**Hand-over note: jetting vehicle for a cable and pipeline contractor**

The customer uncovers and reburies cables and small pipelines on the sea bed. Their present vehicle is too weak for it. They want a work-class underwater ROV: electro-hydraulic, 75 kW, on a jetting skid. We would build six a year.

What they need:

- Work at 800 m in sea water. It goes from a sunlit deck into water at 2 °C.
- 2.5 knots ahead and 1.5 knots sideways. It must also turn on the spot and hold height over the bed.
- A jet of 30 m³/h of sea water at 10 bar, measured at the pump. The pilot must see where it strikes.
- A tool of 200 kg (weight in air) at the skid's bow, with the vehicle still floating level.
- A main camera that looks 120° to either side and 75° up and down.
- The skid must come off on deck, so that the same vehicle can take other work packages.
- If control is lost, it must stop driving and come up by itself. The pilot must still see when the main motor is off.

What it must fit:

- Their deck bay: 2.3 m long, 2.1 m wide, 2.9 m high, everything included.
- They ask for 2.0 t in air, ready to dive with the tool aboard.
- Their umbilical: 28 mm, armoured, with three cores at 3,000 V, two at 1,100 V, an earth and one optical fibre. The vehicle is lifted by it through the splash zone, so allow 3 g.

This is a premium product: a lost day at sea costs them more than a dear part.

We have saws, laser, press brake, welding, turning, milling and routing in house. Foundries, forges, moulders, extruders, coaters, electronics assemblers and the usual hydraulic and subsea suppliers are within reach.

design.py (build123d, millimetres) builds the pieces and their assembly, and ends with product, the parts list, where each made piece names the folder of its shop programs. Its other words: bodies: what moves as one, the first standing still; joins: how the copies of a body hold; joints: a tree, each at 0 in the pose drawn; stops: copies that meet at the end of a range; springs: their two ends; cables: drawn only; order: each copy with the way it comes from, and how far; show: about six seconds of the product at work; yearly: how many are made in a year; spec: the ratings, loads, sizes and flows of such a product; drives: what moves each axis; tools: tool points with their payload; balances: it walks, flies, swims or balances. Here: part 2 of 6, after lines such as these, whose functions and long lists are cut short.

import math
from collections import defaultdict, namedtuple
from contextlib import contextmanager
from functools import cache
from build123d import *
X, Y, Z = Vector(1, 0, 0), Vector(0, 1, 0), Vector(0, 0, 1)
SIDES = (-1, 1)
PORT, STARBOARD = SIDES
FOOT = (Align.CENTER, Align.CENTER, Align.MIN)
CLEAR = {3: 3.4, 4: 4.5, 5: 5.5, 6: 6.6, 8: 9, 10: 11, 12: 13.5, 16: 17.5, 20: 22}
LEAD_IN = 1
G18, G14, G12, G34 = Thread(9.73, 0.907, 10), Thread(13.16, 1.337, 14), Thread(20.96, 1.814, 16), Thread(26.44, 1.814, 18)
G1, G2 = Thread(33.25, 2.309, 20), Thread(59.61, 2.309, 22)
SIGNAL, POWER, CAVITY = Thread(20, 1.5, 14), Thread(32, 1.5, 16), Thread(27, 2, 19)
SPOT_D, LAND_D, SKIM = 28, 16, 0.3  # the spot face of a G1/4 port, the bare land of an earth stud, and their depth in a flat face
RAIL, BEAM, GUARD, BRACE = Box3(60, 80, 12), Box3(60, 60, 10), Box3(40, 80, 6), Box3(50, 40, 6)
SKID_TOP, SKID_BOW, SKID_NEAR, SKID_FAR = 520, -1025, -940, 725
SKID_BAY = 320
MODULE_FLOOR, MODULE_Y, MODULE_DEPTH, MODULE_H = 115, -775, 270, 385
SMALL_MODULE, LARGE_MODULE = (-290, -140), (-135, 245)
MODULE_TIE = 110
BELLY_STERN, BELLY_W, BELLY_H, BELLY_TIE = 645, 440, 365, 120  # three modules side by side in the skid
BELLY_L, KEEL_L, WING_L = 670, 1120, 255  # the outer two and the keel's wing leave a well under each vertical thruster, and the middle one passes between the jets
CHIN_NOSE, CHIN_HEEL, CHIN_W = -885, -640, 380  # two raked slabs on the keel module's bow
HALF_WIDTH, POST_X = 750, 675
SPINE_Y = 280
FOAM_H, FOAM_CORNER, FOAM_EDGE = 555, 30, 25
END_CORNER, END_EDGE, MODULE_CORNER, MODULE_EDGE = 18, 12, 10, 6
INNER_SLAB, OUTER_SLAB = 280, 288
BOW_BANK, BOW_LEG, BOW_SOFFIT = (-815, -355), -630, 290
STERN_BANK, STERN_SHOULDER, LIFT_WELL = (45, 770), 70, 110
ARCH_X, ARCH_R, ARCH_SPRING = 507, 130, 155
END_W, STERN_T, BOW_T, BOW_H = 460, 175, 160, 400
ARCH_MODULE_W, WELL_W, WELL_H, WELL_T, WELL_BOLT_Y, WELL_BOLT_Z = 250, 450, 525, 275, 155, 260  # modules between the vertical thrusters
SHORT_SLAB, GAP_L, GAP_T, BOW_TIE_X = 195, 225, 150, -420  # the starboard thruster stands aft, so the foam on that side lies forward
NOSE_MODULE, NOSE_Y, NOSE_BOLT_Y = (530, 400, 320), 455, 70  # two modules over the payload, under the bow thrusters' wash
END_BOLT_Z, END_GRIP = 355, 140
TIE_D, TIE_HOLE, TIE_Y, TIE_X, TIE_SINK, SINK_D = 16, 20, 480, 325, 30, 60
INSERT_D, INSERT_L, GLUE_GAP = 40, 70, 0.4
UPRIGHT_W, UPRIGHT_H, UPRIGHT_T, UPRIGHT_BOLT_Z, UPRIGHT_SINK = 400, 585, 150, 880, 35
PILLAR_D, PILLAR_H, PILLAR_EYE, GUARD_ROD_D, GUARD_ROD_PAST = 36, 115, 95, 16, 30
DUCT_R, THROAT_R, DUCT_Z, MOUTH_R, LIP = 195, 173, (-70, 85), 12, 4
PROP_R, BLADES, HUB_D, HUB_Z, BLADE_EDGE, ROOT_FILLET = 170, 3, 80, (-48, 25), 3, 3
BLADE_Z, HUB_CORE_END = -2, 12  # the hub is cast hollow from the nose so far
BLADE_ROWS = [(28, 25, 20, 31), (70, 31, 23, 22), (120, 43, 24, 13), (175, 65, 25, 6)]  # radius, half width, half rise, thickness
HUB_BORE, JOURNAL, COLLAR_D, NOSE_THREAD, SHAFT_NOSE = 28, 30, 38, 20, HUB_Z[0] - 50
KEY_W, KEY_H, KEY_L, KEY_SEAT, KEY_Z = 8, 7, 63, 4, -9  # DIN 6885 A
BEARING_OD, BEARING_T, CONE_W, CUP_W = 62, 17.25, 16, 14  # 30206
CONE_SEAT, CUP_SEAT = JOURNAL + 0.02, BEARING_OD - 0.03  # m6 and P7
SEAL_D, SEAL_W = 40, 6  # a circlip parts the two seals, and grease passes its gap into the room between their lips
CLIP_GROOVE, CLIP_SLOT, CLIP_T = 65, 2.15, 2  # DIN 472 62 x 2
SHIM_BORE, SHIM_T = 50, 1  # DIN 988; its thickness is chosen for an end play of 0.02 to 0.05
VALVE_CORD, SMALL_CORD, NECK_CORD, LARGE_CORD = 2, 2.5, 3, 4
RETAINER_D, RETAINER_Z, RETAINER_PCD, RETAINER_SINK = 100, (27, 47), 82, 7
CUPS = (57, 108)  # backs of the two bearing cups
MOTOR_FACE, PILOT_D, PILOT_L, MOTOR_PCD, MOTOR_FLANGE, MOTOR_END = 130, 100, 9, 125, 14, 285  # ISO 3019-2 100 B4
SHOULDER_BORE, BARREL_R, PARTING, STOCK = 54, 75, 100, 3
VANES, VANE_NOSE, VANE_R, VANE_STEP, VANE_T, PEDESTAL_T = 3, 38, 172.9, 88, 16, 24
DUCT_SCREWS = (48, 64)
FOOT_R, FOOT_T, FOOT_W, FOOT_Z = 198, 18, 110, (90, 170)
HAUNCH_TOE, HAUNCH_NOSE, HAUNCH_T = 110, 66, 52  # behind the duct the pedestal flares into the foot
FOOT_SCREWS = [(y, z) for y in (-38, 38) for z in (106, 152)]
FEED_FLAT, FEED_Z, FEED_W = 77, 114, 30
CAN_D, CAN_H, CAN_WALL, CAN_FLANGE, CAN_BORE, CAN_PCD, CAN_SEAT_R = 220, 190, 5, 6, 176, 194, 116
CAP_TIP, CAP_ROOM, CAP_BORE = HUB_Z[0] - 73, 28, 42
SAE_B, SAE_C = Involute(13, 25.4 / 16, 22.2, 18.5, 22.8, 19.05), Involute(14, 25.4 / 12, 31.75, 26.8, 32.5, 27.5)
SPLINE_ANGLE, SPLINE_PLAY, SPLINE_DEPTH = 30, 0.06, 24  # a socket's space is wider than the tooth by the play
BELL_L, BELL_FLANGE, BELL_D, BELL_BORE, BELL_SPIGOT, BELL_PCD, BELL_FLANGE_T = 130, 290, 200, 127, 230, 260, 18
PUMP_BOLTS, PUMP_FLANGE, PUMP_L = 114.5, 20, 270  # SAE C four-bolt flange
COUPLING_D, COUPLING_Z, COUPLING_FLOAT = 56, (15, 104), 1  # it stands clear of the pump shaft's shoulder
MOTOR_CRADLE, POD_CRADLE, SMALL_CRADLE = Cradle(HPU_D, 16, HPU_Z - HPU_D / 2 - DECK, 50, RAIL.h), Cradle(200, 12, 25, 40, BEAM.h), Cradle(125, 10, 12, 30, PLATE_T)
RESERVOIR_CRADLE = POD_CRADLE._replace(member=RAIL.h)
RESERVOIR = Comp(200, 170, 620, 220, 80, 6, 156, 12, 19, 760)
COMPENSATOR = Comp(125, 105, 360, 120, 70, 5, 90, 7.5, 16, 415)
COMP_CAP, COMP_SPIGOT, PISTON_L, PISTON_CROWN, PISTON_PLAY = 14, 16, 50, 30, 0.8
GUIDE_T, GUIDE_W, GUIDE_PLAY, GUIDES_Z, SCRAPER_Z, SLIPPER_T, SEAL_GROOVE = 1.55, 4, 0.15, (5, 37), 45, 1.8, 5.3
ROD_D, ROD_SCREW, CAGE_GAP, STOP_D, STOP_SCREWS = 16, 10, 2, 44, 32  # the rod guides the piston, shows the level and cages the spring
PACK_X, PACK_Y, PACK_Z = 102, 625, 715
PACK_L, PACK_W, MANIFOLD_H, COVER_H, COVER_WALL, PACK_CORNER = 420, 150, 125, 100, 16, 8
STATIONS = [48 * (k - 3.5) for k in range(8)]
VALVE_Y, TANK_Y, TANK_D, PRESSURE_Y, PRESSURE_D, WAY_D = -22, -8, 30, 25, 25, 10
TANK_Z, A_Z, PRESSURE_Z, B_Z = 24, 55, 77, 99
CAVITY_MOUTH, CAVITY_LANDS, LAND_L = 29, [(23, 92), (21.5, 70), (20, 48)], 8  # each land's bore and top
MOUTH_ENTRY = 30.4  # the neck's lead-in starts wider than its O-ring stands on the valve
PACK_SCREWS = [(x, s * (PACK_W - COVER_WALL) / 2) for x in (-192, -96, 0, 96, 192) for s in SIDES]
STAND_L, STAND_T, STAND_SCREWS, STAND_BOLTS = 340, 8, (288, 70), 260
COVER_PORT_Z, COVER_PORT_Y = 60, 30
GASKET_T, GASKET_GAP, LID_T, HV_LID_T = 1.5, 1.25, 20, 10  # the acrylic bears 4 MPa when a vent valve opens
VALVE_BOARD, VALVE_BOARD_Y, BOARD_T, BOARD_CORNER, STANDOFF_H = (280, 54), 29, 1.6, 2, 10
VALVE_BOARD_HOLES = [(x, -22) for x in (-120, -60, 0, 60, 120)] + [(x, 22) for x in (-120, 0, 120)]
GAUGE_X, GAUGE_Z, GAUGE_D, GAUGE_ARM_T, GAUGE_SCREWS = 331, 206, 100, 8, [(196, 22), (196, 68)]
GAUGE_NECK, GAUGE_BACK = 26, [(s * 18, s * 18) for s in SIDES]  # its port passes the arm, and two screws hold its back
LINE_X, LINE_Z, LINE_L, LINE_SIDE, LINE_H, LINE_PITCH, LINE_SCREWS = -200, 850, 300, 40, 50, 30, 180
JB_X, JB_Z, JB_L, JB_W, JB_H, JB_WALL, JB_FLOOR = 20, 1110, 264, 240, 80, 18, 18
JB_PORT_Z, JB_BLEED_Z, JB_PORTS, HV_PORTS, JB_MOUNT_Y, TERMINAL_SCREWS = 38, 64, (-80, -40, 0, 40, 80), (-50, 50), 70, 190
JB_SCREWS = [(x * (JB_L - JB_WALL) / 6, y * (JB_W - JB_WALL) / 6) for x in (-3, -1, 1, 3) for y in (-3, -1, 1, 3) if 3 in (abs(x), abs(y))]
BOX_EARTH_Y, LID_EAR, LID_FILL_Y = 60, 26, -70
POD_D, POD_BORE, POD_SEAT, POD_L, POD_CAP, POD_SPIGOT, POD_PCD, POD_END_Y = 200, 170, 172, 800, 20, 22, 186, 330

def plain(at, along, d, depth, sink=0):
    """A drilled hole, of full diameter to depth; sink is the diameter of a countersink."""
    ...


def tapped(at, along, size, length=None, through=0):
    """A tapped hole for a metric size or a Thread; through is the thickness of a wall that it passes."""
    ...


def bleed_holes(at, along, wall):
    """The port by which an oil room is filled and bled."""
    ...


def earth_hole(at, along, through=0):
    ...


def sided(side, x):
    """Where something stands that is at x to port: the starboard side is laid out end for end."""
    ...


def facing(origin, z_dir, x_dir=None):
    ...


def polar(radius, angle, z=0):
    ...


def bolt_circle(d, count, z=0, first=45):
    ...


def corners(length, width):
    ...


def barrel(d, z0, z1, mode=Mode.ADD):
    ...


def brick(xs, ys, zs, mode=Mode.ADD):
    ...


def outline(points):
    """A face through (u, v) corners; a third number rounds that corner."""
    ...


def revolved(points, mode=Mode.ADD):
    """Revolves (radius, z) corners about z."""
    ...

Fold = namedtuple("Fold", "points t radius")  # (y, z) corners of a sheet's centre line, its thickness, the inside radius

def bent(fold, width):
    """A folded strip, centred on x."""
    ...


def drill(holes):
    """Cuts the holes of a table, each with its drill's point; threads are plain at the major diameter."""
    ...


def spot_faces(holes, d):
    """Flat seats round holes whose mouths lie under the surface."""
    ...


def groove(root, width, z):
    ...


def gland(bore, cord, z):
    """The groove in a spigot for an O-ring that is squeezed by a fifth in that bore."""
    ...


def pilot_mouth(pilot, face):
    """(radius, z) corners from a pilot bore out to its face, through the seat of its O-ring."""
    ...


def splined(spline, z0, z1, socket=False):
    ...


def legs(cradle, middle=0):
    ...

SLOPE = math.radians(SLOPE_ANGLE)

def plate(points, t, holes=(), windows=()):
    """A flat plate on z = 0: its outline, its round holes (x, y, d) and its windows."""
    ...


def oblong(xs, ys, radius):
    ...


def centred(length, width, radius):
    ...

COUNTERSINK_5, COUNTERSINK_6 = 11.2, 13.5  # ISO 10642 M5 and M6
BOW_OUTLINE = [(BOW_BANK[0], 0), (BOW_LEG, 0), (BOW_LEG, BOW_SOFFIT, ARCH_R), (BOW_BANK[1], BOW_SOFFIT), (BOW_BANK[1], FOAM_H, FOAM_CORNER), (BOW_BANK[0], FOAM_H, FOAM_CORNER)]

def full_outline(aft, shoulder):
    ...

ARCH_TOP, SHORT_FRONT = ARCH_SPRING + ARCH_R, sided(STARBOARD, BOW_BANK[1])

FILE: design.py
SHORT_OUTLINE = [(SHORT_FRONT, ARCH_TOP), (ARCH_X + ARCH_R, ARCH_TOP, ARCH_R), (ARCH_X + ARCH_R, 0), (STERN_BANK[1], 0), (STERN_BANK[1], FOAM_H, FOAM_CORNER), (SHORT_FRONT, FOAM_H, FOAM_CORNER)]
KEEL_BOW, CHIN_RISE = BELLY_STERN - KEEL_L, round((CHIN_HEEL - CHIN_NOSE) * math.tan(SLOPE))
CHIN_OUTLINE = [(CHIN_HEEL, 0, FOAM_CORNER), (KEEL_BOW, 0), (KEEL_BOW, BELLY_H), (CHIN_NOSE, BELLY_H, MODULE_CORNER), (CHIN_NOSE, CHIN_RISE, FOAM_CORNER)]


def stern_outline(front):
    with BuildSketch() as shape:
        add(outline([(front, 0), (STERN_BANK[1], 0), (STERN_BANK[1], FOAM_H, FOAM_CORNER), (front, FOAM_H, STERN_SHOULDER)]))
        with Locations((ARCH_X, 0)):
            SlotCenterToCenter(2 * ARCH_SPRING, 2 * ARCH_R, rotation=90, mode=Mode.SUBTRACT)
    return shape.sketch


# A slab: its outline, its thickness, the side whose top and end edges are rounded, (x, y) of a tie rod, (x, y, way) of a bonded insert
Slab = namedtuple("Slab", "shape thickness rounded tie insert", defaults=(0, None, None))
OUTER_SLAB_Y = 1.5 * INNER_SLAB + OUTER_SLAB / 2
BOW_SLABS = {side: Slab(shape, OUTER_SLAB, side, (-POST_X, side * (TIE_Y - OUTER_SLAB_Y)), (BOW_BANK[0], side * (END_W - OUTER_SLAB_Y), X))
             for side, shape in zip(SIDES, (outline(BOW_OUTLINE), full_outline(sided(STARBOARD, STERN_BANK[0]), STERN_SHOULDER)))}
BOW_INNER = Slab(outline(BOW_OUTLINE), INNER_SLAB)
BOW_CENTRE = BOW_INNER._replace(insert=(BOW_BANK[0], 0, X))
BOW_FULL = Slab(full_outline(BOW_BANK[1], FOAM_CORNER), INNER_SLAB, tie=(BOW_TIE_X, 0))
ARCH_MODULE = Slab(outline([(BOW_LEG, 0), (BOW_BANK[1], 0), (BOW_BANK[1], BOW_SOFFIT), (BOW_LEG, BOW_SOFFIT, ARCH_R)]), ARCH_MODULE_W)
STERN_SLABS = {side: Slab(shape, OUTER_SLAB, side, (POST_X, side * (TIE_Y - OUTER_SLAB_Y)), (STERN_BANK[1], side * (END_W - OUTER_SLAB_Y), -X))
               for side, shape in zip(SIDES, (stern_outline(STERN_BANK[0]), outline(SHORT_OUTLINE)))}
STERN_INNER = Slab(stern_outline(LIFT_WELL), INNER_SLAB, tie=(TIE_X, 0))
STERN_CENTRE = Slab(stern_outline(LIFT_WELL), 2 * INNER_SLAB - SHORT_SLAB, insert=(STERN_BANK[1], (SHORT_SLAB - INNER_SLAB) / 2, -X))
STERN_SHORT = Slab(outline(SHORT_OUTLINE), SHORT_SLAB)
CHIN = Slab(outline(CHIN_OUTLINE), CHIN_W)
BANK_SLABS = {"Bow": {"port": BOW_SLABS[PORT], "inner": BOW_INNER, "centre": BOW_CENTRE, "full": BOW_FULL, "starboard": BOW_SLABS[STARBOARD]},
              "Stern": {"port": STERN_SLABS[PORT], "inner": STERN_INNER, "centre": STERN_CENTRE, "short": STERN_SHORT, "starboard": STERN_SLABS[STARBOARD]}}


def bank_slab(s):
    with BuildPart() as slab:
        extrude(Plane.XZ * s.shape, amount=s.thickness / 2, both=True)
        if s.rounded:
            ends = slab.part.bounding_box()
            rim = slab.faces().sort_by(Axis.Y)[-(s.rounded > 0)].edges()
            fillet([e for e in rim if e.center().Z > FOAM_H - STERN_SHOULDER or min(e.center().X - ends.min.X, ends.max.X - e.center().X) < 0.1], FOAM_EDGE)
        if s.tie:
            with Locations((*s.tie, FOAM_H)):
                CounterBoreHole(TIE_HOLE / 2, SINK_D / 2, TIE_SINK, FOAM_H + 1)
        if s.insert:
            with Locations(facing((*s.insert[:2], END_BOLT_Z), s.insert[2])):
                barrel(INSERT_D + GLUE_GAP, 0, INSERT_L, Mode.SUBTRACT)
    return slab.part


@cache
def make_arch_module():
    return bank_slab(ARCH_MODULE)


@cache
def make_bow_port_slab():
    return bank_slab(BOW_SLABS[PORT])


@cache
def make_bow_starboard_slab():
    return bank_slab(BOW_SLABS[STARBOARD])


@cache
def make_bow_inner_slab():
    return bank_slab(BOW_INNER)


@cache
def make_bow_centre_slab():
    return bank_slab(BOW_CENTRE)


@cache
def make_bow_full_slab():
    return bank_slab(BOW_FULL)


@cache
def make_stern_port_slab():
    return bank_slab(STERN_SLABS[PORT])


@cache
def make_stern_starboard_slab():
    return bank_slab(STERN_SLABS[STARBOARD])


@cache
def make_stern_inner_slab():
    return bank_slab(STERN_INNER)


@cache
def make_stern_centre_slab():
    return bank_slab(STERN_CENTRE)


@cache
def make_stern_short_slab():
    return bank_slab(STERN_SHORT)


@cache
def make_chin_slab():
    return bank_slab(CHIN)


# A block lies on z = 0 from y = 0 up, with a rounded face, and counterbored bolt holes or bonded inserts in its back.
Block = namedtuple("Block", "width height thickness bolts sink corner edge inserts", defaults=(FOAM_CORNER, FOAM_EDGE, ()))
STERN_BLOCK = Block(END_W, FOAM_H, STERN_T, [(0, END_BOLT_Z)], STERN_T - END_GRIP, END_CORNER, END_EDGE)
BOW_BLOCK = Block(END_W, BOW_H, BOW_T, [(0, END_BOLT_Z - FOAM_H + BOW_H)], BOW_T - END_GRIP)
UPRIGHT_BLOCK = Block(UPRIGHT_W, UPRIGHT_H, UPRIGHT_T, [(0, UPRIGHT_BOLT_Z - SKID_TOP)], UPRIGHT_SINK)
SMALL_BLOCK, LARGE_BLOCK = (Block(b - a, MODULE_DEPTH, MODULE_H, [(x, MODULE_DEPTH / 2) for x in ties], TIE_SINK, MODULE_CORNER, MODULE_EDGE)
                            for (a, b), ties in ((SMALL_MODULE, [0]), (LARGE_MODULE, [-MODULE_TIE, MODULE_TIE])))
BELLY_BLOCK, KEEL_BLOCK = (Block(length, BELLY_W, BELLY_H, [], 0, MODULE_CORNER, 0, [(x - BELLY_STERN + length / 2, BELLY_W / 2 + s * BELLY_TIE) for x in rails for s in SIDES])
                           for length, rails in ((BELLY_L, [SKID_BAY]), (KEEL_L, [-SKID_BAY, SKID_BAY])))
WELL_BLOCK = Block(WELL_W, WELL_H, WELL_T, [], 0, MODULE_CORNER, 0, [(s * WELL_BOLT_Y, WELL_BOLT_Z) for s in SIDES])
NOSE_BLOCK = Block(*NOSE_MODULE, [], 0, FOAM_CORNER, 0, [(s * NOSE_BOLT_Y, RAIL.h / 2) for s in SIDES])
WING_BLOCK, GAP_BLOCK = Block(WING_L, BELLY_W, BELLY_H, [], 0, MODULE_CORNER, 0), Block(GAP_L, FOAM_H, GAP_T, [], 0, FOAM_CORNER, 0)


def foam_block(b):
    with BuildPart() as block:
        with BuildSketch():
            RectangleRounded(b.width, b.height, b.corner, align=(Align.CENTER, Align.MIN))
        extrude(amount=b.thickness)
        if b.edge:
            fillet(block.edges().group_by(Axis.Z)[-1], b.edge)
        for x, y in b.bolts:
            with Locations((x, y, b.thickness)):
                CounterBoreHole(TIE_HOLE / 2, SINK_D / 2, b.sink, b.thickness + 1)
        for centre in b.inserts:
            with Locations(centre):
                barrel(INSERT_D + GLUE_GAP, 0, INSERT_L, Mode.SUBTRACT)
    return block.part


@cache
def make_stern_block():
    return foam_block(STERN_BLOCK)


@cache
def make_bow_block():
    return foam_block(BOW_BLOCK)


@cache
def make_upright_module():
    return foam_block(UPRIGHT_BLOCK)


@cache
def make_small_skid_module():
    return foam_block(SMALL_BLOCK)


@cache
def make_large_skid_module():
    return foam_block(LARGE_BLOCK)


@cache
def make_belly_module():
    return foam_block(BELLY_BLOCK)


@cache
def make_keel_module():
    return foam_block(KEEL_BLOCK)


@cache
def make_well_module():
    return foam_block(WELL_BLOCK)


@cache
def make_nose_module():
    return foam_block(NOSE_BLOCK)


@cache
def make_keel_wing():
    return foam_block(WING_BLOCK)


@cache
def make_gap_module():
    return foam_block(GAP_BLOCK)


INSERT_HOLES = [tapped((0, 0, 0), Z, TIE_D, 44)]
INSERT_KEYS = (20, 45)  # grooves that key the glue


@cache
def make_foam_insert():
    with BuildPart() as insert:
        Cylinder(INSERT_D / 2, INSERT_L, align=FOOT)
        chamfer(insert.edges().filter_by(GeomType.CIRCLE), LEAD_IN)
        for z in INSERT_KEYS:
            gland(INSERT_D, 2.5, z)
        drill(INSERT_HOLES)
    return insert.part


PILLAR_SOCKET = [tapped((0, 0, 0), Z, TIE_D, 30)]
PILLAR_HOLES = [plain((-PILLAR_D / 2, 0, PILLAR_EYE), X, GUARD_ROD_D + 0.5, PILLAR_D + 1), tapped((0, 0, PILLAR_H), -Z, 6, PILLAR_H - PILLAR_EYE - 3)]


@cache
def make_guard_pillar():
    with BuildPart() as pillar:
        Cylinder(PILLAR_D / 2, PILLAR_H, align=FOOT)
        chamfer(pillar.edges().sort_by(Axis.Z)[-1], 5)
        drill(PILLAR_SOCKET + PILLAR_HOLES)
    return pillar.part


GUARD_ROD_ENDS = (Vector(-POST_X, -TIE_Y), Vector(TIE_X, -SPINE_Y))
GUARD_ROD_L = round((GUARD_ROD_ENDS[1] - GUARD_ROD_ENDS[0]).length + 2 * GUARD_ROD_PAST)


@cache
def make_guard_rod():
    with BuildPart() as rod:
        Cylinder(GUARD_ROD_D / 2, GUARD_ROD_L, align=FOOT)
    return rod.part


# ---------------------------------------------------------------- thruster

VANE_ANGLES = [360 * k / VANES for k in range(VANES)]
SPIDER_NOSE, SPIDER_TAIL = VANE_NOSE - 6, MOTOR_FACE + STOCK  # the nose is cast long, to hold it by
SPIDER_MOTOR_HOLES = [tapped(p, -Z, 10, 20) for p in bolt_circle(MOTOR_PCD, 4, MOTOR_FACE)]
SPIDER_CAN_HOLES = [tapped(p, -Z, 6, 14) for p in bolt_circle(CAN_PCD, VANES, MOTOR_FACE, 0)]
SPIDER_NOSE_HOLES = [tapped(p, Z, 6, 15) for p in bolt_circle(RETAINER_PCD, 4, RETAINER_Z[1])]
SPIDER_DUCT_HOLES = [tapped(polar(VANE_R, a, z), -polar(1, a), 6, 16) for a in VANE_ANGLES for z in DUCT_SCREWS]
SPIDER_FOOT_HOLES = [tapped((FOOT_R, y, z), -X, 12, through=FOOT_T + 3) for y, z in FOOT_SCREWS]
SPIDER_FEED_HOLES = [tapped((-FEED_FLAT, 0, FEED_Z), X, G18), plain((-FEED_FLAT, 0, FEED_Z), X, 6, FEED_FLAT - SHOULDER_BORE / 2 + 2)]
SPIDER_BLEED_HOLES = bleed_holes(polar(BARREL_R, VANE_ANGLES[1] / 2, FEED_Z), -polar(1, VANE_ANGLES[1] / 2), BARREL_R - SHOULDER_BORE / 2)
SPIDER_HOLES = SPIDER_MOTOR_HOLES + SPIDER_CAN_HOLES + SPIDER_NOSE_HOLES + SPIDER_DUCT_HOLES + SPIDER_FOOT_HOLES + SPIDER_FEED_HOLES + SPIDER_BLEED_HOLES


def haunch_section(x, thickness):
    half, nose = thickness / 2, VANE_T / 2 - 3
    return Plane.YZ.offset(x) * outline([(-nose, HAUNCH_NOSE), (nose, HAUNCH_NOSE), (half, PARTING), (half - 2.5, FOOT_Z[1]), (2.5 - half, FOOT_Z[1]), (-half, PARTING)]).face()


def vane(side_view, thickness, haunch=False):
    """A streamlined vane along x, thickest at the parting."""
    half = thickness / 2
    with BuildPart() as blade:
        with BuildSketch(Plane.YZ):
            add(outline([(3 - half, VANE_NOSE, 4), (half - 3, VANE_NOSE, 4), (half, PARTING), (half - 2.5, FOOT_Z[1]), (2.5 - half, FOOT_Z[1]), (-half, PARTING)]))
        extrude(amount=FOOT_R)
        if haunch:
            loft([haunch_section(HAUNCH_TOE, VANE_T), haunch_section(FOOT_R - FOOT_T / 2, HAUNCH_T)], ruled=True)
        extrude(Plane.XZ * outline(side_view), amount=FOOT_W / 2, both=True, mode=Mode.INTERSECT)
    return blade.part


@cache
def spider_casting():
    """Bearing barrel, vanes, pedestal and foot as cast, with draft from the parting and stock on the faces that fit."""
    tip, root, back = VANE_R + STOCK, RETAINER_D / 2 - 8, FOOT_R - FOOT_T
    leading = [(root, PARTING), (root, CUPS[0]), (70, CUPS[0], 30), (135, VANE_NOSE - 1, 30), (tip - 1, VANE_NOSE - 1)]
    with BuildPart() as casting:
        revolved([(0, SPIDER_NOSE), (RETAINER_D / 2, SPIDER_NOSE), (RETAINER_D / 2 + 1, 64, 25), (BARREL_R - 0.3, 88, 15), (BARREL_R, PARTING), (BARREL_R - 1, SPIDER_TAIL), (0, SPIDER_TAIL)])
        with PolarLocations(0, VANES - 1, VANE_ANGLES[1], VANE_ANGLES[-1]):
            add(vane([*leading, (tip + 0.5, PARTING), (tip, PARTING + 8, 5), (CAN_SEAT_R - 4, SPIDER_TAIL), (root, SPIDER_TAIL)], VANE_T))
        add(vane([*leading, (tip + 0.3, FOOT_Z[0] + 2), (back + 6, FOOT_Z[0] + 2), (back + 6, FOOT_Z[1] - 6), (back - 12, FOOT_Z[1] - 6, 20), (CAN_SEAT_R + 6, SPIDER_TAIL, 15), (root, SPIDER_TAIL)], PEDESTAL_T, haunch=True))
        with BuildSketch(Plane.XY.offset(PARTING)) as sole:
            add(outline(oblong((back - 2, FOOT_R + STOCK + 1), (-FOOT_W / 2, FOOT_W / 2), 6)))
        extrude(sole.sketch, amount=FOOT_Z[1] - PARTING, dir=Z, taper=1.2)
        extrude(sole.sketch, amount=PARTING - FOOT_Z[0], dir=-Z, taper=1.2)
        with BuildSketch(Plane.XY.offset(PARTING)) as pad:
            add(outline(oblong((-FEED_FLAT - STOCK, -RETAINER_D / 2), (-FEED_W / 2, FEED_W / 2), 5)))
        extrude(pad.sketch, amount=MOTOR_FACE - 2 - PARTING, dir=Z, taper=1.5)
        extrude(pad.sketch, amount=4, dir=-Z, taper=1.5)
    return casting.part


@cache
def make_spider():
    with BuildPart() as spider:
        add(spider_casting())
        barrel(2 * CAN_SEAT_R, MOTOR_FACE, FOOT_Z[1], Mode.SUBTRACT)
        barrel(RETAINER_D + 10, SPIDER_NOSE - 1, RETAINER_Z[1], Mode.SUBTRACT)
        revolved([(VANE_R, 0), (FOOT_R, 0), (FOOT_R, VANE_STEP), (VANE_R, VANE_STEP)], Mode.SUBTRACT)
        brick((FOOT_R, FOOT_R + 20), (-FOOT_W, FOOT_W), (0, 200), Mode.SUBTRACT)
        brick((-FEED_FLAT - 20, -FEED_FLAT), (-40, 40), (CUPS[0], 200), Mode.SUBTRACT)
        revolved([(0, RETAINER_Z[1]), (CUP_SEAT / 2 + LEAD_IN, RETAINER_Z[1]), (CUP_SEAT / 2, RETAINER_Z[1] + LEAD_IN), (CUP_SEAT / 2, CUPS[1]), (SHOULDER_BORE / 2, CUPS[1]),
                  (SHOULDER_BORE / 2, MOTOR_FACE - PILOT_L - 0.5), (PILOT_D / 2, MOTOR_FACE - PILOT_L - 0.5), *pilot_mouth(PILOT_D, MOTOR_FACE), (0, MOTOR_FACE)], Mode.SUBTRACT)
        drill(SPIDER_HOLES)
    return spider.part


def blade_section(radius, half_width, rise, thickness):
    """A symmetrical section across the blade, with blunt edges."""
    edge = BLADE_EDGE / 2
    with BuildSketch(Plane.YZ.shift_origin((0, 0, BLADE_Z)).offset(radius)) as section:
        with BuildLine():
            ThreePointArc((-half_width, -rise + edge), (0, thickness / 2), (half_width, rise + edge))
            Line((half_width, rise + edge), (half_width, rise - edge))
            ThreePointArc((half_width, rise - edge), (0, -thickness / 2), (-half_width, -rise - edge))
            Line((-half_width, -rise - edge), (-half_width, -rise + edge))
        make_face()
    return section.sketch.face()


@cache
def propeller_casting():
    with BuildPart() as blade:
        loft([blade_section(*row) for row in BLADE_ROWS])
        Cylinder(PROP_R, HUB_D, mode=Mode.INTERSECT)
    with BuildPart() as casting:
        barrel(HUB_D, HUB_Z[0] - STOCK, HUB_Z[1] + STOCK)
        with PolarLocations(0, BLADES):
            add(blade.part)
        hub = max(casting.faces().filter_by(GeomType.CYLINDER), key=lambda f: f.area)
        fillet([e for e in hub.edges() if e.geom_type not in (GeomType.LINE, GeomType.CIRCLE) or e.length < 2 * BLADE_EDGE], ROOT_FILLET)
        revolved([(0, HUB_Z[0] - STOCK), (HUB_BORE / 2 - STOCK, HUB_Z[0] - STOCK), (HUB_BORE / 2 - STOCK, HUB_CORE_END, ROOT_FILLET), (0, HUB_CORE_END)], Mode.SUBTRACT)
    return casting.part


KEYWAY_TO = HUB_BORE / 2 + KEY_H - KEY_SEAT + 0.3


@cache
def make_propeller():
    with BuildPart() as propeller:
        add(propeller_casting())
        barrel(2 * HUB_D, HUB_Z[1], HUB_Z[1] + 2 * STOCK, Mode.SUBTRACT)
        barrel(2 * HUB_D, HUB_Z[0] - 2 * STOCK, HUB_Z[0], Mode.SUBTRACT)
        revolved([(0, HUB_Z[0]), (HUB_BORE / 2, HUB_Z[0]), (HUB_BORE / 2, HUB_Z[1] - LEAD_IN), (HUB_BORE / 2 + LEAD_IN, HUB_Z[1]), (0, HUB_Z[1])], Mode.SUBTRACT)
        brick((0, KEYWAY_TO), (-KEY_W / 2, KEY_W / 2), HUB_Z, Mode.SUBTRACT)
    return propeller.part


COLLAR_Z = (CUPS[0] + BEARING_T, CUPS[1] - BEARING_T)
SLEEVE_END = COLLAR_Z[0] - CONE_W
SHAFT_STEP = HUB_Z[0] + 8
SHAFT_SOCKET = [plain((0, 0, CUPS[1]), -Z, SAE_B.socket_minor, SPLINE_DEPTH + 5)]
SLEEVE_BORE, SLEEVE_RING_Z = CONE_SEAT + 0.04, 48  # the ring keeps oil from passing under the sleeve


@cache
def make_propeller_shaft():
    seat, c = HUB_BORE / 2 - 0.015, LEAD_IN
    with BuildPart() as shaft:
        revolved([(0, SHAFT_NOSE), (NOSE_THREAD / 2 - 2, SHAFT_NOSE), (NOSE_THREAD / 2, SHAFT_NOSE + 2), (NOSE_THREAD / 2, SHAFT_STEP - 3), (seat - c, SHAFT_STEP - 3), (seat, SHAFT_STEP - 3 + c),
                  (seat, HUB_Z[1] + 1), (CONE_SEAT / 2, HUB_Z[1] + 4), (CONE_SEAT / 2, COLLAR_Z[0]), (COLLAR_D / 2, COLLAR_Z[0]), (COLLAR_D / 2, COLLAR_Z[1]), (CONE_SEAT / 2, COLLAR_Z[1]),
                  (CONE_SEAT / 2, CUPS[1] - c), (CONE_SEAT / 2 - c, CUPS[1]), (0, CUPS[1])])
        gland(SLEEVE_BORE, SMALL_CORD, SLEEVE_RING_Z)
        drill(SHAFT_SOCKET)
        splined(SAE_B, CUPS[1] - SPLINE_DEPTH, CUPS[1], socket=True)
        with BuildSketch(Plane.YZ.offset(HUB_BORE / 2 - KEY_SEAT)):
            with Locations((0, KEY_Z)):
                SlotOverall(KEY_L, KEY_W, rotation=90)
        extrude(amount=KEY_H, mode=Mode.SUBTRACT)
    return shaft.part


@cache
def make_seal_sleeve():
    bore = SLEEVE_BORE / 2
    with BuildPart() as sleeve:
        revolved([(bore, HUB_Z[1]), (SEAL_D / 2 - 1, HUB_Z[1]), (SEAL_D / 2, HUB_Z[1] + 2.5), (SEAL_D / 2, SLEEVE_END - 0.5), (SEAL_D / 2 - 0.5, SLEEVE_END), (bore + 0.5, SLEEVE_END), (bore, SLEEVE_END - 0.5)])
    return sleeve.part


SEAL_FLOOR, RETAINER_END = RETAINER_Z[1] - 2, CUPS[0] - SHIM_T
SEAL_FACE, RETAINER_RING_Z = SEAL_FLOOR - 2 * SEAL_W - CLIP_T, (RETAINER_Z[1] + RETAINER_END) / 2
GREASE_Z = (SEAL_FACE + SEAL_FLOOR) / 2
GREASE_HOLES = [tapped((-RETAINER_D / 2, 0, GREASE_Z), X, G18), plain((-RETAINER_D / 2, 0, GREASE_Z), X, CLIP_T, (RETAINER_D - BEARING_OD) / 2)]  # grease goes in until it comes out under the sea lip
RETAINER_HOLES = [plain(p, Z, CLEAR[6], RETAINER_Z[1] - RETAINER_Z[0] + 1) for p in bolt_circle(RETAINER_PCD, 4, RETAINER_Z[0])]
SINK_6 = 11


@cache
def make_seal_retainer():
    spigot, c = CUP_SEAT / 2 - 0.03, LEAD_IN
    with BuildPart() as retainer:
        revolved([(BEARING_OD / 2 + 0.5, RETAINER_Z[0]), (RETAINER_D / 2 - 2, RETAINER_Z[0]), (RETAINER_D / 2, RETAINER_Z[0] + 2), (RETAINER_D / 2, RETAINER_Z[1]), (spigot, RETAINER_Z[1]),
                  (spigot, RETAINER_END - c), (spigot - 0.5, RETAINER_END), (SHOULDER_BORE / 2 - 1, RETAINER_END), (SHOULDER_BORE / 2 - 1, SEAL_FLOOR), (BEARING_OD / 2, SEAL_FLOOR), (BEARING_OD / 2, RETAINER_Z[0] + c)])
        gland(BEARING_OD, SMALL_CORD, RETAINER_RING_Z)
        barrel(CLIP_GROOVE, SEAL_FACE - CLIP_SLOT, SEAL_FACE, Mode.SUBTRACT)
        barrel(CLIP_GROOVE, GREASE_Z - CLIP_SLOT / 2, GREASE_Z + CLIP_SLOT / 2, Mode.SUBTRACT)
        with Locations(*[facing(h.at, -Z) for h in RETAINER_HOLES]):
            CounterBoreHole(CLEAR[6] / 2, SINK_6 / 2, RETAINER_SINK, RETAINER_Z[1] - RETAINER_Z[0])
        drill(GREASE_HOLES)
    return retainer.part


CAP_HOLES = [tapped((0, 0, HUB_Z[0] - CAP_ROOM), -Z, NOSE_THREAD, 26)]
CAP_LOCK = [tapped((HUB_D / 2, 0, HUB_Z[0] - CAP_ROOM - 6), -X, 6, through=(HUB_D - NOSE_THREAD) / 2)]  # for a set screw, as the propeller runs both ways


@cache
def make_propeller_cap():
    with BuildPart() as cap:
        revolved([(0, HUB_Z[0]), (HUB_D / 2, HUB_Z[0]), (HUB_D / 2, CAP_TIP, HUB_D / 2 - 4), (0, CAP_TIP)])
        barrel(CAP_BORE, HUB_Z[0] - CAP_ROOM, HUB_Z[0], Mode.SUBTRACT)
        drill(CAP_HOLES + CAP_LOCK)
    return cap.part


DUCT_HOLES = [plain(polar(DUCT_R, a, z), -polar(1, a), CLEAR[6], DUCT_R - THROAT_R + 1, COUNTERSINK_6) for a in VANE_ANGLES for z in DUCT_SCREWS]


@cache
def make_duct():
    with BuildPart() as duct:
        barrel(2 * DUCT_R, *DUCT_Z)
        barrel(2 * THROAT_R, *DUCT_Z, Mode.SUBTRACT)
        fillet([e for e in duct.edges().filter_by(GeomType.CIRCLE) if abs(e.radius - THROAT_R) < 0.1], MOUTH_R)  # both mouths rounded alike, for thrust either way
        fillet([e for e in duct.edges().filter_by(GeomType.CIRCLE) if abs(e.radius - DUCT_R) < 0.1], LIP)
        drill(DUCT_HOLES)
    return duct.part


CAN_HOLES = [plain(p, Z, CLEAR[6], CAN_FLANGE + 1) for p in bolt_circle(CAN_PCD, VANES, 0, 0)]


@cache
def make_motor_guard():
    with BuildPart() as can:
        Cylinder(CAN_D / 2, CAN_H, align=FOOT)
        chamfer(can.edges().filter_by(GeomType.CIRCLE), LEAD_IN)
        barrel(CAN_BORE, 0, CAN_FLANGE, Mode.SUBTRACT)
        barrel(CAN_D - 2 * CAN_WALL, CAN_FLANGE, CAN_H, Mode.SUBTRACT)
        chamfer(can.faces().sort_by(Axis.Z)[-1].inner_wires().edges(), LEAD_IN)
        drill(CAN_HOLES)
    return can.part


# ---------------------------------------------------------------- power unit: z from the motor's face toward the pump

BELL_MOTOR_HOLES = [plain(p, Z, CLEAR[12], BELL_FLANGE_T + 1) for p in bolt_circle(BELL_PCD, 6, 0, 0)]

BELL_PUMP_HOLES = [tapped((x, y, BELL_L), -Z, 12, 24) for x, y in corners(PUMP_BOLTS, PUMP_BOLTS)]
BELL_RING_Z = -6
BELL_BLEED_HOLES = bleed_holes((0, BELL_D / 2, BELL_L / 2), -Y, (BELL_D - BELL_BORE) / 2)  # the bell shares the motor's compensated oil
BELL_SENSOR_ANGLE, BELL_SPOT_DEPTH = 150, 1.5  # the sensor seals on a spot face
BELL_SENSOR = tapped(polar(BELL_D / 2 - BELL_SPOT_DEPTH, BELL_SENSOR_ANGLE, BELL_L / 2), -polar(1, BELL_SENSOR_ANGLE), G14)
BELL_SENSOR_HOLES = [BELL_SENSOR, plain(BELL_SENSOR.at, BELL_SENSOR.along, 8, (BELL_D - BELL_BORE) / 2)]
BELL_HOLES = BELL_MOTOR_HOLES + BELL_PUMP_HOLES + BELL_BLEED_HOLES + BELL_SENSOR_HOLES


@cache
def make_bell_housing():
    spigot, c, nose = BELL_SPIGOT / 2 - 0.04, LEAD_IN, 2 * BELL_RING_Z
    with BuildPart() as bell:
        revolved([(BELL_BORE / 2, nose), (spigot - c, nose), (spigot, nose + c), (spigot, 0), (BELL_FLANGE / 2, 0), (BELL_FLANGE / 2, BELL_FLANGE_T - c), (BELL_FLANGE / 2 - c, BELL_FLANGE_T),
                  (BELL_D / 2, BELL_FLANGE_T, 10), (BELL_D / 2, BELL_L - c), (BELL_D / 2 - c, BELL_L), *pilot_mouth(BELL_BORE, BELL_L)[::-1]])
        gland(BELL_SPIGOT, SMALL_CORD, BELL_RING_Z)
        spot_faces([BELL_SENSOR], SPOT_D)
        drill(BELL_HOLES)
    return bell.part


COUPLING_LOCK = [tapped((COUPLING_D / 2, 0, COUPLING_Z[0] + 20), -X, 6, through=(COUPLING_D - SAE_C.socket_minor) / 2)]  # its set screw bears on a tooth of the motor's shaft


@cache
def make_pump_coupling():
    with BuildPart() as coupling:
        barrel(COUPLING_D, *COUPLING_Z)
        chamfer(coupling.edges().filter_by(GeomType.CIRCLE), LEAD_IN)
        splined(SAE_C, *COUPLING_Z, socket=True)
        drill(COUPLING_LOCK)
    return coupling.part


# ---------------------------------------------------------------- saddles and U-bolts: z along what they hold, the member below at -y

def saddle_size(c):
    """Half its length, its underside and its top."""
    return c.d / 2 + 2 * c.rod, -c.d / 2 - c.under, -round(0.35 * c.d)


def saddle_holes(c):
    return [plain((x, saddle_size(c)[2], 0), -Y, CLEAR[c.rod], saddle_size(c)[2] - saddle_size(c)[1] + 1) for x in legs(c)]


def saddle(c):
    half, under, top = saddle_size(c)
    with BuildPart() as block:
        brick((-half, half), (under, top), (-c.t / 2, c.t / 2))
        Cylinder(c.d / 2, c.t, mode=Mode.SUBTRACT)
        drill(saddle_holes(c))
    return block.part


def u_bolt_leg(c):
    return round(c.d / 2 + c.under + c.member + 1.7 * c.rod)


def u_bolt(c):
    left, right = legs(c)
    with BuildPart() as bolt:
        with BuildLine() as path:
            Line((right, -u_bolt_leg(c)), (right, 0))
            CenterArc((0, 0), right, 0, 180)
            Line((left, 0), (left, -u_bolt_leg(c)))
        with BuildSketch(Plane((right, -u_bolt_leg(c), 0), z_dir=Y)):
            Circle(c.rod / 2)
        sweep(path=path.line)
    return bolt.part


@cache
def make_motor_saddle():
    return saddle(MOTOR_CRADLE)


@cache
def make_pod_saddle():
    return saddle(POD_CRADLE)


@cache
def make_small_saddle():
    return saddle(SMALL_CRADLE)


@cache
def make_motor_strap():
    return u_bolt(MOTOR_CRADLE)


@cache
def make_pod_strap():
    return u_bolt(POD_CRADLE)


@cache
def make_reservoir_strap():
    return u_bolt(RESERVOIR_CRADLE)


@cache
def make_small_strap():
    return u_bolt(SMALL_CRADLE)


# ---------------------------------------------------------------- compensators: oil at z = 0, the sea at the far end

def comp_circle(c, z):
    return bolt_circle((c.d + c.bore) / 2, 4, z)


def comp_tube_holes(c):
    return [tapped(p, way, c.screw, 14) for z, way in ((0, Z), (c.length, -Z)) for p in comp_circle(c, z)]


def comp_screw_holes(c):
    return [plain(p, Z, CLEAR[c.screw], COMP_CAP + 1) for p in comp_circle(c, -COMP_CAP)]


def oil_cap_ports(c):
    """The level sensor in the middle, the vent valve (the highest, where the cap stands upright), the reservoir's fill coupling, then the hoses."""
    ports = [(0, 0, G14), (0, 34, G14), (-34, 0, G18), (34, 0, G18)]
    if c == RESERVOIR:
        ports = [(0, 0, G14), (0, 70, G14), (0, -60, G14), (-52, 22, G34), (52, 22, G12), (44, -34, G12)]
    return [tapped((x, y, -COMP_CAP), Z, size) for x, y, size in ports]


def oil_cap_holes(c):
    return comp_screw_holes(c) + [h for port in oil_cap_ports(c) for h in (port, plain(port.at, Z, round(0.7 * port.major), COMP_CAP + COMP_SPIGOT + 1))]


STOP_HOLES = [tapped((s * STOP_SCREWS / 2, 0, 0), Z, 5, 14) for s in SIDES]


def sea_cap_holes(c):
    spots = [((0, 0), ROD_D + 2, 0), *(((h.at.X, 0), CLEAR[5], COUNTERSINK_5) for h in STOP_HOLES), *(((p.X, p.Y), 12, 0) for p in bolt_circle(STOP_D + 16, 4))]
    return comp_screw_holes(c) + [plain((*spot, -COMP_CAP), Z, d, COMP_CAP + COMP_SPIGOT + 1, sink) for spot, d, sink in spots]


def spring_length(c):
    return c.length - 2 * COMP_SPIGOT - c.stroke + c.reserve - PISTON_CROWN


def comp_tube(c):
    with BuildPart() as tube:
        revolved([(c.bore / 2 + LEAD_IN, 0), (c.d / 2, 0), (c.d / 2, c.length), (c.bore / 2 + LEAD_IN, c.length), (c.bore / 2, c.length - 3), (c.bore / 2, 3)])
        drill(comp_tube_holes(c))
    return tube.part


def end_cap(d, bore, flange, spigot, holes, play, ring=True):
    """A flange below z = 0 and a spigot above it."""
    r = bore / 2 - play
    with BuildPart() as cap:
        revolved([(0, -flange), (d / 2 - LEAD_IN, -flange), (d / 2, LEAD_IN - flange), (d / 2, 0), (r, 0), (r, spigot - LEAD_IN), (r - LEAD_IN, spigot), (0, spigot)])
        if ring:
            gland(bore, LARGE_CORD, spigot / 2)
        drill(holes)
    return cap.part


def oil_cap(c):
    return end_cap(c.d, c.bore, COMP_CAP, COMP_SPIGOT, oil_cap_holes(c), 0.15)


def sea_cap(c):
    return end_cap(c.d, c.bore, COMP_CAP, COMP_SPIGOT, sea_cap_holes(c), 0.15, ring=False)


PISTON_HOLES = [tapped((0, 0, PISTON_CROWN), -Z, ROD_SCREW, 18)]


def guide_root(c):
    return c.bore - 2 * (GUIDE_T + GUIDE_PLAY)


def piston(c):
    with BuildPart() as body:
        Cylinder(c.bore / 2 - PISTON_PLAY, PISTON_L, align=FOOT)
        chamfer(body.edges().filter_by(GeomType.CIRCLE), LEAD_IN)
        barrel(c.spring + 4, PISTON_CROWN, PISTON_L, Mode.SUBTRACT)
        groove(c.bore - 2 * SEAL_GROOVE, 1.2 * LARGE_CORD, PISTON_CROWN / 2)
        for z in (*GUIDES_Z, SCRAPER_Z):
            groove(guide_root(c), GUIDE_W + 0.2, z)
        drill(PISTON_HOLES)
    return body.part


def rod_length(c):
    """With the piston at the oil cap its washer stands just clear of the sea cap, so it takes the spring while the cap's screws are still in their threads."""
    return c.length + COMP_CAP + CAGE_GAP - COMP_SPIGOT - PISTON_CROWN


def rod_holes(c):
    return [tapped((0, 0, z), way, ROD_SCREW, 24) for z, way in ((0, Z), (rod_length(c), -Z))]


def piston_rod(c):
    with BuildPart() as rod:
        barrel(ROD_D, 0, rod_length(c))
        drill(rod_holes(c))
    return rod.part


def stop_length(c):
    return spring_length(c) - c.reserve


def stop_bores(c):
    """The half toward the piston guides the rod; the other is relieved."""
    length = stop_length(c)
    return [plain((0, 0, length), -Z, ROD_D + 0.3, length / 2 + 1), plain((0, 0, 0), Z, ROD_D + 2, length / 2)]


def piston_stop(c):
    """The rod's guide, on whose end the piston stops when it is full."""
    with BuildPart() as post:
        barrel(STOP_D, 0, stop_length(c))
        drill(stop_bores(c) + STOP_HOLES)
    return post.part


def spring(c):
    with BuildPart() as coil:
        barrel(c.spring, 0, spring_length(c))
        barrel(c.spring - 2 * c.wire, 0, spring_length(c), Mode.SUBTRACT)
    return coil.part


@cache
def make_reservoir_tube():
    return comp_tube(RESERVOIR)


@cache
def make_reservoir_oil_cap():
    return oil_cap(RESERVOIR)


@cache
def make_reservoir_sea_cap():
    return sea_cap(RESERVOIR)


@cache
def make_reservoir_piston():
    return piston(RESERVOIR)


@cache
def make_reservoir_rod():
    return piston_rod(RESERVOIR)


@cache
def make_reservoir_stop():
    return piston_stop(RESERVOIR)


@cache
def make_reservoir_spring():
    return spring(RESERVOIR)


@cache
def make_compensator_tube():
    return comp_tube(COMPENSATOR)


@cache
def make_compensator_oil_cap():
    return oil_cap(COMPENSATOR)


@cache
def make_compensator_sea_cap():
    return sea_cap(COMPENSATOR)


@cache
def make_compensator_piston():
    return piston(COMPENSATOR)


@cache
def make_compensator_rod():
    return piston_rod(COMPENSATOR)


@cache
def make_compensator_stop():
    return piston_stop(COMPENSATOR)


@cache
def make_compensator_spring():
    return spring(COMPENSATOR)


# ---------------------------------------------------------------- valve packs, line blocks and boxes

NECK_L, CAVITY_DRILL = 1.2 * NECK_CORD, CAVITY.d - CAVITY.pitch
SEAL_LEAD = math.tan(math.radians(30))
MOUTH_LEAD = (MOUTH_ENTRY - CAVITY_MOUTH) / 2 / SEAL_LEAD
LAND_ENTRIES = [(above, top + (above - d) / 2 / SEAL_LEAD) for above, (d, top) in zip((CAVITY_DRILL, *(d for d, _ in CAVITY_LANDS)), CAVITY_LANDS)]  # the bore and height where each lead-in starts
MANIFOLD_CAVITIES = [tapped((x, VALVE_Y, MANIFOLD_H), -Z, CAVITY) for x in STATIONS]
MANIFOLD_NOSES = [plain(h.at, -Z, CAVITY_LANDS[-1][0], MANIFOLD_H - TANK_Z) for h in MANIFOLD_CAVITIES]
MANIFOLD_TOP = [tapped((x, y, MANIFOLD_H), -Z, 6, 20) for x, y in PACK_SCREWS] + [tapped((x, y + VALVE_BOARD_Y, MANIFOLD_H), -Z, 3, 8) for x, y in VALVE_BOARD_HOLES]
MANIFOLD_PORTS = [tapped((x, -PACK_W / 2, z), Y, G12) for x in STATIONS for z in (A_Z, B_Z)]
MANIFOLD_WAYS = [plain(h.at, Y, WAY_D, PACK_W / 2 + VALVE_Y) for h in MANIFOLD_PORTS]
MANIFOLD_GAUGE_ARM = [tapped((x, -PACK_W / 2, z), Y, 6, 14) for x, z in GAUGE_SCREWS]
MANIFOLD_ENDS = [h for s in SIDES for y, z, d in ((TANK_Y, TANK_Z, TANK_D), (PRESSURE_Y, PRESSURE_Z, PRESSURE_D))
                 for h in (plain((s * PACK_L / 2, y, z), -s * X, d, PACK_L / 2 + 1), tapped((s * PACK_L / 2, y, z), -s * X, G1))]
MANIFOLD_BACK = [tapped((x, PACK_W / 2, PRESSURE_Z), -Y, G14) for x in STATIONS]
MANIFOLD_FEEDS = [plain(h.at, -Y, WAY_D, PACK_W / 2 - VALVE_Y) for h in MANIFOLD_BACK]  # through the pressure gallery into each cavity
MANIFOLD_UNDER = [tapped((x, y, 0), Z, 8, 16) for x, y in corners(*STAND_SCREWS)]
MANIFOLD_HOLES = MANIFOLD_CAVITIES + MANIFOLD_NOSES + MANIFOLD_TOP + MANIFOLD_PORTS + MANIFOLD_WAYS + MANIFOLD_GAUGE_ARM + MANIFOLD_ENDS + MANIFOLD_BACK + MANIFOLD_FEEDS + MANIFOLD_UNDER


@cache
def make_manifold():
    with BuildPart() as block:
        Box(PACK_L, PACK_W, MANIFOLD_H, align=FOOT)
        drill(MANIFOLD_HOLES)
        steps = [corner for (above, entry), (d, top) in zip(LAND_ENTRIES, CAVITY_LANDS) for corner in ((above / 2, entry), (d / 2, top))]
        with BuildPart(mode=Mode.PRIVATE) as cavity:
            revolved([(0, MANIFOLD_H), (MOUTH_ENTRY / 2, MANIFOLD_H), (CAVITY_MOUTH / 2, MANIFOLD_H - MOUTH_LEAD), (CAVITY_MOUTH / 2, MANIFOLD_H - NECK_L), (CAVITY_DRILL / 2, MANIFOLD_H - NECK_L), *steps, (0, steps[-1][1])])
        with Locations(*[(x, VALVE_Y) for x in STATIONS]):
            add(cavity.part, mode=Mode.SUBTRACT)
    return block.part


POCKET_R = 18
PACK_ROOM, JB_ROOM = centred(PACK_L - 2 * COVER_WALL, PACK_W - 2 * COVER_WALL, POCKET_R), centred(JB_L - 2 * JB_WALL, JB_W - 2 * JB_WALL, POCKET_R)
COVER_HOLES = [plain((x, y, COVER_H), -Z, CLEAR[8], COVER_H + 1) for x, y in PACK_SCREWS]
COVER_PORTS = [tapped((sx * PACK_L / 2, sy * COVER_PORT_Y, COVER_PORT_Z), -sx * X, size, through=COVER_WALL) for sx, sy, size in ((1, 1, SIGNAL), (1, -1, G14), (-1, 1, G18), (-1, -1, G18))]
LID_BLEED = [tapped((STATIONS[0], COVER_PORT_Y, LID_T), -Z, 8, through=LID_T)]  # at the very top of the oil; its screw has thread through the whole acrylic
COVER_GROOVES, GROOVE_W, GROOVE_DEPTH = (25, 50, 75), 6, 2


@cache
def make_pack_cover():
    with BuildPart() as cover:
        extrude(outline(centred(PACK_L, PACK_W, PACK_CORNER)), amount=COVER_H, dir=Z)
        extrude(outline(PACK_ROOM), amount=COVER_H, dir=Z, mode=Mode.SUBTRACT)
        for z in COVER_GROOVES:
            brick((-PACK_L, PACK_L), (-PACK_W, GROOVE_DEPTH - PACK_W / 2), (z - GROOVE_W / 2, z + GROOVE_W / 2), Mode.SUBTRACT)
        drill(COVER_HOLES + COVER_PORTS)
    return cover.part


@cache
def make_pack_gasket():
    return plate(centred(PACK_L, PACK_W, PACK_CORNER), GASKET_T, [(x, y, CLEAR[6]) for x, y in PACK_SCREWS], [PACK_ROOM])


@cache
def make_pack_lid():
    with BuildPart() as lid:
        add(plate(centred(PACK_L, PACK_W, PACK_CORNER), LID_T, [(x, y, CLEAR[6]) for x, y in PACK_SCREWS]))
        drill(LID_BLEED)
    return lid.part


STAND_BACK = PACK_Y - HALF_WIDTH + RAIL.w
STAND_HOLES = [plain((x, y, 0), -Z, CLEAR[8], STAND_T + 1) for x, y in corners(*STAND_SCREWS)]
STAND_FOLD = Fold([(PACK_W / 2, -STAND_T / 2), (STAND_BACK + STAND_T / 2, -STAND_T / 2), (STAND_BACK + STAND_T / 2, SKID_TOP + 10 - PACK_Z)], STAND_T, 12)


@cache
def make_pack_stand():
    back, t = STAND_BACK, STAND_T
    with BuildPart() as stand:
        bent(STAND_FOLD, STAND_L)
        drill(STAND_HOLES)
        drill([plain((s * STAND_BOLTS / 2, back, SKID_TOP + RAIL.h / 2 - PACK_Z), Y, CLEAR[10], t + 1) for s in SIDES])
    return stand.part


@cache
def make_gauge_arm():
    (x, low), (_, high) = GAUGE_SCREWS
    return plate([(x - 11, low - 14, 5), (x + 14, low - 14, 5), (x + 14, high + 20, 10), (GAUGE_X + 48, GAUGE_Z + 4, 15), (GAUGE_X + 4, GAUGE_Z + 48, 15), (x - 11, MANIFOLD_H - 5, 10)],
                 GAUGE_ARM_T, [(u, v, CLEAR[6]) for u, v in GAUGE_SCREWS] + [(GAUGE_X, GAUGE_Z, GAUGE_NECK + 1)] + [(GAUGE_X + u, GAUGE_Z + v, CLEAR[5]) for u, v in GAUGE_BACK])


LINE_PORTS = [LINE_PITCH * (k - 4) for k in range(9)]
LINE_GALLERY_Z = 24
LINE_FACE = [tapped((x, 0, LINE_H), -Z, G14) for x in LINE_PORTS] + [plain((x, 0, LINE_H), -Z, 8, LINE_H - LINE_GALLERY_Z) for x in LINE_PORTS]
LINE_ENDS = [h for s in SIDES for h in (plain((s * LINE_L / 2, 0, LINE_GALLERY_Z), -s * X, 13, (LINE_L - s * LINE_PITCH) / 2 + 1), tapped((s * LINE_L / 2, 0, LINE_GALLERY_Z), -s * X, G12))]
LINE_BACK = [tapped((s * LINE_SCREWS / 2, 0, 0), Z, 8, 10) for s in SIDES]


@cache
def make_line_block():
    with BuildPart() as block:
        Box(LINE_L, LINE_SIDE, LINE_H, align=FOOT)
        drill(LINE_FACE + LINE_ENDS + LINE_BACK)
    return block.part


BOX_TOP = [tapped((x, y, JB_H), -Z, 6, 15) for x, y in JB_SCREWS]
BOX_FLOOR = [tapped((s * TERMINAL_SCREWS / 2, 0, JB_FLOOR), -Z, 4, 7.5) for s in SIDES]
BOX_BACK = [tapped((x, y, 0), Z, 8, 16) for x, y in corners(JB_L - JB_WALL, 2 * JB_MOUNT_Y)]
BOX_OIL_PORT = Vector(-JB_L / 2, 0, JB_PORT_Z)
BOX_BLEED_HOLES = bleed_holes((0, JB_W / 2, JB_BLEED_Z), -Y, JB_WALL)  # in the wall that is uppermost
BOX_EARTH = [earth_hole((JB_L / 2 - SKIM, s * BOX_EARTH_Y, JB_H / 2), -X) for s in SIDES]  # the termination box's studs for the leads to its lid and to the frame
FLOOR_EARTH = [earth_hole((0, -BOX_EARTH_Y, JB_FLOOR - SKIM), -Z)]  # and for the umbilical's earth core
LID_EARTH = [earth_hole(((JB_L + LID_EAR) / 2, 0, HV_LID_T - SKIM), -Z, HV_LID_T)]
LID_FILL = [tapped((0, LID_FILL_Y, HV_LID_T - SKIM), -Z, G14, through=HV_LID_T)]


def box_ports(stations, sizes):
    spots = [(x, s) for s in SIDES for x in stations]
    return [tapped((x, s * JB_W / 2, JB_PORT_Z), -s * Y, size, through=JB_WALL) for (x, s), size in zip(spots, sizes)] + [tapped(BOX_OIL_PORT, X, G18, through=JB_WALL)]


JUNCTION_PORTS, TERMINATION_PORTS = box_ports(JB_PORTS, [SIGNAL] * 2 * len(JB_PORTS)), box_ports(HV_PORTS, (POWER, POWER, SIGNAL, POWER))


def oil_box(ports):
    with BuildPart() as box:
        extrude(outline(centred(JB_L, JB_W, PACK_CORNER)), amount=JB_H, dir=Z)
        extrude(Plane.XY.offset(JB_FLOOR) * outline(JB_ROOM), amount=JB_H, dir=Z, mode=Mode.SUBTRACT)
        drill(BOX_TOP + BOX_FLOOR + BOX_BACK + BOX_BLEED_HOLES + ports)
    return box.part


@cache
def make_junction_box():
    return oil_box(JUNCTION_PORTS)


@cache
def make_termination_box():
    with BuildPart() as box:
        add(oil_box(TERMINATION_PORTS))
        spot_faces(BOX_EARTH + FLOOR_EARTH, LAND_D)
        drill(BOX_EARTH + FLOOR_EARTH)
    return box.part


@cache
def make_box_gasket():
    return plate(centred(JB_L, JB_W, PACK_CORNER), GASKET_T, [(x, y, CLEAR[6]) for x, y in JB_SCREWS], [JB_ROOM])


@cache
def make_box_lid():
    return plate(centred(JB_L, JB_W, PACK_CORNER), LID_T, [(x, y, CLEAR[6]) for x, y in JB_SCREWS])


@cache
def make_termination_lid():  # of metal, with an ear for its earth lead
    rim, root, tip, half = centred(JB_L, JB_W, PACK_CORNER), JB_L / 2, JB_L / 2 + LID_EAR, LID_EAR / 2
    ear = [(root, -half, 5), (tip, -half, PACK_CORNER), (tip, half, PACK_CORNER), (root, half, 5)]
    with BuildPart() as lid:
        add(plate([*rim[:2], *ear, *rim[2:]], HV_LID_T, [(x, y, CLEAR[6]) for x, y in JB_SCREWS]))
        spot_faces(LID_EARTH, LAND_D)
        spot_faces(LID_FILL, SPOT_D)
        drill(LID_EARTH + LID_FILL)
    return lid.part


# ---------------------------------------------------------------- electronics pod: z inward from the connector end, y up

POD_TUBE_HOLES = [tapped(p, way, 6, 18) for z, way in ((0, Z), (POD_L, -Z)) for p in bolt_circle(POD_PCD, 4, z)]
POD_CAP_HOLES = [plain(p, Z, CLEAR[6], POD_CAP + 1) for p in bolt_circle(POD_PCD, 4, -POD_CAP)]
